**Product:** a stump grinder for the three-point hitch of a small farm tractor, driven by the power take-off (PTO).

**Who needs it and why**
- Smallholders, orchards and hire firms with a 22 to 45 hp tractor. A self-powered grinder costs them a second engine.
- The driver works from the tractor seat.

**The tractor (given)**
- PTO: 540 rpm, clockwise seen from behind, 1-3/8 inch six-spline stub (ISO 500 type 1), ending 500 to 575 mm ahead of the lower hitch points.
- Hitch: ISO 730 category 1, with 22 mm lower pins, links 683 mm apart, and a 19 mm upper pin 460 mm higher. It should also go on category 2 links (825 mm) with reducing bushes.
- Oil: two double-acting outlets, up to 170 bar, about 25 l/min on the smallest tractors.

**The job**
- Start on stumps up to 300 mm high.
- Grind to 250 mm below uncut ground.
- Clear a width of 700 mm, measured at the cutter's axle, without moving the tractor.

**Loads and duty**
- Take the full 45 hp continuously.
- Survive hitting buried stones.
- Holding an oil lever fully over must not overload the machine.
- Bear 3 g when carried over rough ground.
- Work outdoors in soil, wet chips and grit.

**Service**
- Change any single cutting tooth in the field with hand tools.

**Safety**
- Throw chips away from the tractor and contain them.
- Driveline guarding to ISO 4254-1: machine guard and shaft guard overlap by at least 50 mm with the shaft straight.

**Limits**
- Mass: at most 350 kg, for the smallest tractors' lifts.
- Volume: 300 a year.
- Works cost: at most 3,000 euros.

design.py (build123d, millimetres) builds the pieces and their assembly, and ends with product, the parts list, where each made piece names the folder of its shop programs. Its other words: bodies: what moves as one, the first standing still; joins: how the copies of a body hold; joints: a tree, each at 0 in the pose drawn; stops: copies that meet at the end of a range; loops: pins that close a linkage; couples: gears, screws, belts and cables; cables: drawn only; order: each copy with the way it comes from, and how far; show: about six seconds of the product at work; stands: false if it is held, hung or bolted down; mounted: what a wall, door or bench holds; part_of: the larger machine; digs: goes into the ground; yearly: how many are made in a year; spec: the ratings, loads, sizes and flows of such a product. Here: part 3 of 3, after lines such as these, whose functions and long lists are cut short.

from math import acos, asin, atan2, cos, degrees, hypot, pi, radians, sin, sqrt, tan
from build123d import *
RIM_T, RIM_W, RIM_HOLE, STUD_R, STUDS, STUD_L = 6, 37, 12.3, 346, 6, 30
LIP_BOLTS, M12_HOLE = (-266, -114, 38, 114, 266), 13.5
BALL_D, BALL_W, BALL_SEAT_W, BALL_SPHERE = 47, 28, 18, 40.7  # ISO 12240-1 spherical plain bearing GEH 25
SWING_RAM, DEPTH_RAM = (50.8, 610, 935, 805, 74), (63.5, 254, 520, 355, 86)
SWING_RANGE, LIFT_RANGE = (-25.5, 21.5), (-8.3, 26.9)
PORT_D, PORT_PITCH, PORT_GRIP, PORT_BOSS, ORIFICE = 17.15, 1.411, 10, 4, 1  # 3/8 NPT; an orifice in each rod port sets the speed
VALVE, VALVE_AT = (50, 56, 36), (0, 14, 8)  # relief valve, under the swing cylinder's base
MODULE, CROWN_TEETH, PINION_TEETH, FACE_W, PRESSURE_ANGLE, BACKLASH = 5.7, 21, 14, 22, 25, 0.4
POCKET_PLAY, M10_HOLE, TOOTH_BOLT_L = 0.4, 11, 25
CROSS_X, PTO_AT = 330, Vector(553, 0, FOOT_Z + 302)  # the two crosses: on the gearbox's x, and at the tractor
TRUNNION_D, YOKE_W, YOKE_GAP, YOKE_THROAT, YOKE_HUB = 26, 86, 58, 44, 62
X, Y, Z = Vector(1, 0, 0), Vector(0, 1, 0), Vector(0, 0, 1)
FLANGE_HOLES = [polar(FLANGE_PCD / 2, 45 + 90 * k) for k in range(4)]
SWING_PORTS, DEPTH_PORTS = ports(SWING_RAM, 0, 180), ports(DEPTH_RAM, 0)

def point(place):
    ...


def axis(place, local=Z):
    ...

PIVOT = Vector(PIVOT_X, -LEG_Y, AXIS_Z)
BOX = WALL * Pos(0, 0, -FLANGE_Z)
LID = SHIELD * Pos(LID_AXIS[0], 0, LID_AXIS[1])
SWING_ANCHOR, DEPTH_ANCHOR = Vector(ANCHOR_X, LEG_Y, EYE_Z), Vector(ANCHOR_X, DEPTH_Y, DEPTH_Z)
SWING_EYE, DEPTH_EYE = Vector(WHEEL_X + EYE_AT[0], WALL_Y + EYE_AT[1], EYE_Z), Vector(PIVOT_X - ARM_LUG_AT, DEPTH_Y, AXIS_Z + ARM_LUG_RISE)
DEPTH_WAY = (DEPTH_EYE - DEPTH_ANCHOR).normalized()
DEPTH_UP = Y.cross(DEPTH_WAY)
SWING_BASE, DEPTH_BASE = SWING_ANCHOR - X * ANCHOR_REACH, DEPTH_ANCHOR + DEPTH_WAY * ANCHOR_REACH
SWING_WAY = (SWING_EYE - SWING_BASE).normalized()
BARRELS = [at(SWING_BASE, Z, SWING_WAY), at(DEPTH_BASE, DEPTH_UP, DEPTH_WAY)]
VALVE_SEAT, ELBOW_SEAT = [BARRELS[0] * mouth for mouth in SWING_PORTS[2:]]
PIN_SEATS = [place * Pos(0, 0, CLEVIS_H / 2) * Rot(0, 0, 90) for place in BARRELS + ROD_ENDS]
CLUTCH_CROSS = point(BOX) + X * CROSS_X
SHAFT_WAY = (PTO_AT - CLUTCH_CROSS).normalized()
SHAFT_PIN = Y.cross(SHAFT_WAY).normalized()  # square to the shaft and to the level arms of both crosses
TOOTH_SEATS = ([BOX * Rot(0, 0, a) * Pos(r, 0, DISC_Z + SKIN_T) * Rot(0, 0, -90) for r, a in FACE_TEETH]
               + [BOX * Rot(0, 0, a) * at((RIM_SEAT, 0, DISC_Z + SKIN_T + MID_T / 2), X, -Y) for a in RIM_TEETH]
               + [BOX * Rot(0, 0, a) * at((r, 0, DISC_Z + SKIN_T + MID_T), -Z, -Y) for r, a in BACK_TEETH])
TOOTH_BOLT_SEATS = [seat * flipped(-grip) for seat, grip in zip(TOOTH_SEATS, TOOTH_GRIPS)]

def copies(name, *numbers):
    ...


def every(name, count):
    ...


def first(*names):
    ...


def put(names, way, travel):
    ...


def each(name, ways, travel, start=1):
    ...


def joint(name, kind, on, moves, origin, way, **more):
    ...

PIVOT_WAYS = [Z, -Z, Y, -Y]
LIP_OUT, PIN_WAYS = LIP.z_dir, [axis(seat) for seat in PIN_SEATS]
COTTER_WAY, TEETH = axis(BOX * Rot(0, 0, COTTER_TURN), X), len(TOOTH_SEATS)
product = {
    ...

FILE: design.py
    "bodies": {
        "frame": first("Foot", "Arch"),
        "ring": first("Pivot ring", "Flush nipple") + every("Pivot bolt", 4) + every("Pivot nut", 4) + every("Pivot shim", 4) + every("Grease nipple", 3),
        "arm": first("Fork", "Arm tube", "Arm lug", "Wall", "Hood", "Hood rim", "Deck", "Deck bar", "Deck eye", "Stand socket", "Stand", "Stand foot", "Stand bolt", "Stand nut", "Side guard", "Flap", "Flap strap",
                     "Gear case", "Case cover", "Cover gasket", "Breather", "Input cup", "Rear bearing outer ring", "Input seal", "Output seal", "Blind cap", "Input shield")
        + copies("Pivot bush", 3, 4) + [copy for count, names in (
            (2, ["Ball seat", "Oil plug", "Input shim", "Input circlip", "Output circlip", "Output cup", "Shield side", "Lid washer", "Lid bolt", "Lid nut"]),
            (4, ["Cover washer", "Cover bolt", "Gearbox bolt", "Gearbox nut", "Shield washer", "Shield lock washer", "Shield bolt"]),
            (len(LIP_BOLTS), ["Flap washer", "Flap bolt", "Flap nut"]), (STUDS, ["Weld bolt", "Guard washer", "Guard nut"])) for name in names for copy in every(name, count)],
        "lid": first("Shield lid"),
        "input": first("Input shaft", "Crown gear", "Input cone", "Rear bearing inner ring", "Slip clutch") + every("Clutch bolt", 2) + every("Clutch nut", 2),
        "wheel": first("Output shaft", "Pinion", "Pinion shim", "Preload shim", "Pinion washer", "Pinion nut", "Pinion split pin", "Wheel hub", "Wheel back", "Wheel middle", "Wheel face",
                       "Wheel washer", "Wheel nut", "Wheel split pin") + every("Output cone", 2)
        + every("Tooth", TEETH) + every("Tooth washer", TEETH) + every("Tooth bolt", TEETH),
        **{body: bodies for n, ram, fittings in (
            (1, "Swing", first("Relief valve", "Orifice elbow") + every("Port plug", 2)), (2, "Depth", first("Orifice bush"))) for body, bodies in {
            f"{ram.lower()} anchor": [f"{name}-{n}" for name in ("Anchor plate", "Anchor bolt", "Anchor washer", "Anchor nut")] + copies("Anchor boss", 2 * n - 1, 2 * n),
            f"{ram.lower()} barrel": [f"{ram} barrel-1", f"Cylinder pin-{n}", f"Split pin-{n}", *fittings],
            f"{ram.lower()} rod": [f"{ram} rod-1", f"Cylinder pin-{n + 2}", f"Split pin-{n + 2}"],
            f"{ram.lower()} ball": [f"Ball-{n}"]}.items()},
        "tractor yoke": first("Tractor yoke"), "front cross": ["Cross-2"], "rear cross": ["Cross-1"],
        "outer shaft": first("Outer shaft", "Outer guard"), "inner shaft": first("Inner shaft", "Inner guard"),
    },
    "joins": (  # MIG fillet welds; the wheel's skins are welded in their plug holes and windows and all round the rim, the weld bolts projection welded
        [[copy, "Arch-1", "weld"] for copy in first("Foot", "Swing lug", "Depth lug") + every("Top link plate", 2) + every("Hitch lug", 2) + every("Pivot lug", 2)]
        + [["Anchor sleeve-1", "Swing lug-1", "weld"], ["Anchor sleeve-2", "Depth lug-1", "weld"]]
        + [[f"Anchor boss-{n}", f"Anchor plate-{(n + 1) // 2}", "weld"] for n in range(1, 5)]
        + [[*first(a, b), "weld"] for a, b in (
            ("Fork", "Arm tube"), ("Arm lug", "Arm tube"), ("Arm tube", "Wall"), ("Hood", "Wall"), ("Hood", "Arm tube"), ("Hood rim", "Hood"), ("Deck", "Wall"), ("Deck", "Hood"),
            ("Deck bar", "Deck"), ("Deck bar", "Wall"), ("Deck eye", "Deck"), ("Stand socket", "Deck"), ("Stand foot", "Stand"), ("Wheel back", "Wheel hub"),
            ("Wheel face", "Wheel hub"), ("Wheel back", "Wheel middle"), ("Wheel face", "Wheel middle"))]
        + [[bolt, "Hood rim-1", "weld"] for bolt in every("Weld bolt", STUDS)] + [[side, "Input shield-1", "weld"] for side in every("Shield side", 2)]
        + [[f"Anchor bush-{n}", f"Anchor sleeve-{(n + 1) // 2}", "press"] for n in range(1, 5)]
        + [[*pair, "press"] for pair in zip(every("Pivot bush", 4) + every("Ball seat", 2), every("Pivot lug", 2) + first("Fork", "Fork", "Deck eye", "Arm lug"))]
        + [[copy, "Gear case-1", "press"] for copy in first("Input seal", "Output seal", "Blind cap") + every("Output cup", 2)]
        + [[copy, "Input shaft-1", "press"] for copy in first("Crown gear", "Input cone", "Rear bearing inner ring")]
        + [["Output cone-1", "Pinion-1", "press"], ["Output cone-2", "Output shaft-1", "press"]]),

    "joints": [
        # Oil shut in by the tractor's valves holds swing and lift; each range is the whole stroke with the other at 0, and is wider with the arm raised
        joint("swing", "hinge", "frame", "ring", PIVOT, Z, range=list(SWING_RANGE), after={"lift": 0}, holds_by=first("Swing rod", "Swing barrel")),
        joint("lift", "hinge", "ring", "arm", PIVOT, Y, range=list(LIFT_RANGE), after={"swing": 0}, holds_by=first("Depth rod", "Depth barrel")),
        joint("lid", "hinge", "arm", "lid", point(LID), -Y, range=[0, 90], holds_by="hand"),
        joint("input", "hinge", "arm", "input", point(BOX), X),
        joint("wheel", "hinge", "arm", "wheel", point(BOX), Y),
        joint("swing anchor", "hinge", "frame", "swing anchor", SWING_ANCHOR, Y),
        joint("swing base pin", "hinge", "swing anchor", "swing barrel", SWING_BASE, Z),
        joint("swing stroke", "turn-slide", "swing barrel", "swing rod", SWING_EYE, SWING_WAY),
        joint("swing ball", "hinge", "arm", "swing ball", SWING_EYE, Z.cross(SWING_WAY)),
        joint("depth anchor", "hinge", "frame", "depth anchor", DEPTH_ANCHOR, Y),
        joint("depth base pin", "hinge", "depth anchor", "depth barrel", DEPTH_BASE, DEPTH_UP),
        joint("depth stroke", "turn-slide", "depth barrel", "depth rod", DEPTH_EYE, DEPTH_WAY),
        joint("depth ball", "hinge", "arm", "depth ball", DEPTH_EYE, DEPTH_UP),
        # The yoke sits on the tractor's stub, which the hitch holds at this place from the frame
        joint("pto", "hinge", "frame", "tractor yoke", PTO_AT, X, after={"swing": 0, "lift": 0}),
        joint("front cross", "hinge", "tractor yoke", "front cross", PTO_AT, Y),
        joint("outer yoke", "hinge", "front cross", "outer shaft", PTO_AT, SHAFT_PIN),
        joint("telescope", "slide", "outer shaft", "inner shaft", PTO_AT, SHAFT_WAY),
        joint("inner yoke", "hinge", "inner shaft", "rear cross", CLUTCH_CROSS, SHAFT_PIN),
    ],
    "stops": [{"joint": name, "at": end, "between": first(f"{ram} rod", f"{ram} barrel")}
              for name, ram, ends in (("swing", "Swing", SWING_RANGE), ("lift", "Depth", LIFT_RANGE)) for end in ends]
    + [{"joint": "lid", "at": end, "between": first("Shield lid", "Shield side")} for end in (0, 90)],
    "loops": [{"between": pair, "at": centre + way * side, "axis": way} for pair, centre, way, half in (  # both ends of each pin
        (["swing rod", "swing ball"], SWING_EYE, Z, BALL_W / 2), (["depth rod", "depth ball"], DEPTH_EYE, Y, BALL_W / 2),
        (["rear cross", "input"], CLUTCH_CROSS, Y, YOKE_GAP / 2)) for side in (-half, half)],
    "couples": [{"follows": "wheel", "drive": "input", "ratio": CROWN_TEETH / PINION_TEETH, "between": ["Pinion-1", "Crown gear-1"]}],
    "order": [
        {"put": ["Foot-1"]}, put("Arch-1", Z, 100), put(every("Top link plate", 2), X, 100), put(every("Hitch lug", 2), X, 50),
        put(every("Pivot lug", 2), -X, 100), put("Swing lug-1", -X, 50), put("Depth lug-1", -X, 100), put(every("Anchor sleeve", 2), -X, 50),
        *each("Anchor bush", [Y, -Y, -Y, Y], 40), *each("Pivot bush", [Z, -Z], 30), put(copies("Grease nipple", 4, 5), Z, 20),
        *each("Hitch pin", [Y, -Y], 60), *each("Hitch washer", [-Y, Y], 50), *each("Hitch nut", [-Y, Y], 50),
        put("Pivot ring-1", -X, 100), put(copies("Pivot shim", 1, 2), -X, 60), *each("Pivot bolt", PIVOT_WAYS[:2], 100),
        *[{"put": [f"Pivot nut-{n}"], "path": [-way * 35, -X * 100]} for n, way in enumerate(PIVOT_WAYS[:2], 1)],
        {"group": "arm", "steps": [
            # Tube and deck are welded to their eyes first, and bored while they still fit the mill
            {"group": "tube", "steps": [{"put": ["Arm tube-1"]}, put("Arm lug-1", Z, 50)]},
            {"group": "deck", "steps": [{"put": ["Deck-1"]}, put("Deck bar-1", Z, 60), put("Deck eye-1", Z, 30), put("Stand socket-1", Z, 30)]},
            {"put": ["Wall-1"]}, put("Hood-1", -Y, 50), put("@tube", -Y, 200), put("Fork-1", X, 50),
            {"group": "rim", "steps": [{"put": ["Hood rim-1"]}, put(every("Weld bolt", STUDS), Y, 40)]}, put("@rim", -Y, 50), put("@deck", -X, 300),
            *each("Pivot bush", [Y, -Y], 30, 3), put(["Ball seat-1", "Ball-1"], Z, 40), put(["Ball seat-2", "Ball-2"], -Y, 40)]},
        put("@arm", -X, 200), put(copies("Pivot shim", 3, 4), X, 60), *each("Pivot bolt", PIVOT_WAYS[2:], 100, 3),
        *[{"put": [f"Pivot nut-{n}"], "path": [-way * 27, Z * 90, -X * 100]} for n, way in enumerate(PIVOT_WAYS[2:], 3)],
        *each("Grease nipple", [Z, -Z, -Y], 20), put("Flush nipple-1", Y, 20),
        {"group": "gearbox", "steps": [
            {"put": ["Gear case-1"]}, put(every("Output circlip", 2), -Y, 120),
            {"group": "spindle", "steps": [{"put": ["Output shaft-1"]}, put(["Output cone-2", "Output cup-2"], Y, 200)]},
            {"group": "pinion", "steps": [{"put": ["Pinion-1"]}, put("Pinion shim-1", -Y, 50), put(["Output cone-1", "Output cup-1"], -Y, 50)]},
            put("@spindle", -Y, 200), put("Preload shim-1", Y, 220), put("@pinion", Y, 220), put("Pinion washer-1", Y, 150), put("Pinion nut-1", Y, 150),
            {"put": ["Pinion split pin-1"], "path": [COTTER_WAY * 45, Y * 150]}, put("Crown gear-1", Y, 170), put("Input shaft-1", -X, 330),
            put(["Input cone-1", "Input cup-1"], X, 180), put(["Rear bearing inner ring-1", "Rear bearing outer ring-1"], -X, 50),
            *each("Input shim", [X, -X], 150), *each("Input circlip", [X, -X], 150),
            put("Input seal-1", X, 110), put("Blind cap-1", -X, 20), put("Output seal-1", -Y, 120),
            put("Cover gasket-1", Y, 20), put("Case cover-1", Y, 20), put(every("Cover washer", 4), Y, 20), put(every("Cover bolt", 4), Y, 40),
            put(first("Breather") + every("Oil plug", 2), Y, 20)]},
        put("@gearbox", Y, 400), put(every("Gearbox bolt", 4), -Y, 200),
        *[{"put": [f"Gearbox nut-{n}"], "path": [Y * 32, Z * 2 * z]} for n, (x, z) in enumerate(FLANGE_HOLES, 1)],
        {"group": "wheel", "steps": [
            {"put": ["Wheel hub-1"]}, put("Wheel back-1", -Y, 60), put("Wheel middle-1", -Y, 60), put("Wheel face-1", -Y, 60),
            *each("Tooth", [axis(seat) for seat in TOOTH_SEATS], 40),
            *[{"put": [f"{name}-{n}"], "path": [axis(seat) * way, Y * 30 * (-1 if axis(seat).Y < -0.5 else 1)]}
              for name, way in (("Tooth washer", 10), ("Tooth bolt", TOOTH_BOLT_L + 1)) for n, seat in enumerate(TOOTH_BOLT_SEATS, 1)]]},
        put("@wheel", -Y, 200), put("Wheel washer-1", -Y, 100), put("Wheel nut-1", -Y, 100), put("Wheel split pin-1", COTTER_WAY, 70),
        put("Side guard-1", -Y, 40), put(every("Guard washer", STUDS), -Y, 30), put(every("Guard nut", STUDS), -Y, 30),
        put("Flap-1", LIP_OUT, 30), put("Flap strap-1", LIP_OUT, 30), put(every("Flap washer", 5), LIP_OUT, 30), put(every("Flap bolt", 5), LIP_OUT, 60),
        put(every("Flap nut", 5), -LIP_OUT, 25),
        {"group": "stand", "steps": [{"put": ["Stand-1"]}, put("Stand foot-1", -Z, 30)]},
        put("@stand", -Z, 600), put("Stand bolt-1", -X, 100), {"put": ["Stand nut-1"], "path": [X * 30, Z * 200]},
        {"group": "shield", "steps": [{"put": ["Input shield-1"]}, *each("Shield side", [Y, -Y], 20)]},
        {"put": ["@shield"], "path": [X * 100, Z * 300]}, *[put(every(name, 4), X, 30) for name in ("Shield washer", "Shield lock washer", "Shield bolt")],
        put(first("Slip clutch", "Inner shaft", "Inner guard", "Outer shaft", "Outer guard", "Tractor yoke") + every("Cross", 2), X, 300),
        put("Clutch bolt-1", Z, 150), {"put": ["Clutch nut-1"], "path": [-Z * 25, Y * 50, Z * 200]},
        {"put": ["Clutch bolt-2"], "path": [-Z * 61, -Y * 50, Z * 250]}, put("Clutch nut-2", Z, 150),
        put("Shield lid-1", Z, 80), put(every("Lid washer", 2), -Z, 60), *each("Lid bolt", [Y, -Y], 35),
        *[{"put": [f"Lid nut-{n}"], "path": [way * 25, X * 250]} for n, way in enumerate((-Y, Y), 1)],
        {"group": "swing anchor", "steps": [{"put": ["Anchor plate-1"]}, put(copies("Anchor boss", 1, 2), X, 30)]},
        put("@swing anchor", -X, 60), put(first("Swing barrel", "Swing rod"), SWING_WAY.cross(Z), 150),
        {"group": "depth cylinder", "steps": [
            {"put": ["Anchor plate-2"]}, put(copies("Anchor boss", 3, 4), -DEPTH_WAY, 30), put(first("Depth barrel", "Depth rod"), DEPTH_WAY, 80)]},
        put("@depth cylinder", DEPTH_UP, 100),
        *each("Anchor bolt", [Y, -Y], 180), *each("Anchor washer", [-Y, Y], 40), *each("Anchor nut", [-Y, Y], 40),
        *each("Cylinder pin", PIN_WAYS, 80), *each("Split pin", [axis(seat, X) for seat in PIN_SEATS], 50),
        put(every("Port plug", 2), Z, 20), put(first("Relief valve", "Orifice elbow"), -Z, 20), put("Orifice bush-1", DEPTH_UP, 20),
    ],
    # Feed oil passes through the relief valve into the swing cylinder's base; over 10.3 bar it spills to the return, which this hose joins behind the orifice. Return oil spills to the feed over 15 bar.
    # The four hoses to the tractor's valves, from the valve's two mouths and the depth cylinder's two, are left off
    "cables": [{"d": 13, "finish": "black rubber", "through": [["swing barrel", point(place), SWING_WAY] for place in (
        VALVE_SEAT * Pos(VALVE[0] / 2, 0, 20), VALVE_SEAT * Pos(SWING_RAM[3] / 2, 20, 20), ELBOW_SEAT * Pos(-30, 0, 20))]}],
    "spec": {
        "grams": 305000, "mates": [["Relief valve-1", "NPT 3/8"], ["Depth barrel-1", "NPT 3/8"]],
        "work": [{"drive": "pto", "by": "motor", "out": "wheel", "travel": 540, "newtons": 350000, "rated": 593000}],
        "flows": [{"of": "hydraulic oil", "bar": 170, "bore": ORIFICE, "in": point(mouth), "out": point(port * Pos(0, 0, -PORT_GRIP - 6))} for mouth, port in (
            (ELBOW_SEAT * Pos(0, 0, 14), ELBOW_SEAT), (BARRELS[1] * DEPTH_PORTS[1] * Pos(0, 0, -3), BARRELS[1] * DEPTH_PORTS[1]))],
        "loads": [{"joint": "input", "newton_metres": 593}, {"on": "Wheel hub-1", "newtons": 2100, "way": Y}],
    },
    "show": [{"move": {"swing": swing, "lift": lift, "pto": turn}, "seconds": seconds, "steady": True}
             for swing, lift, turn, seconds in ((-15, 8, 0, 1), (-15, 0, 240, 1), (18, 0, 840, 2.5), (0, 6, 1200, 1.5))],
}
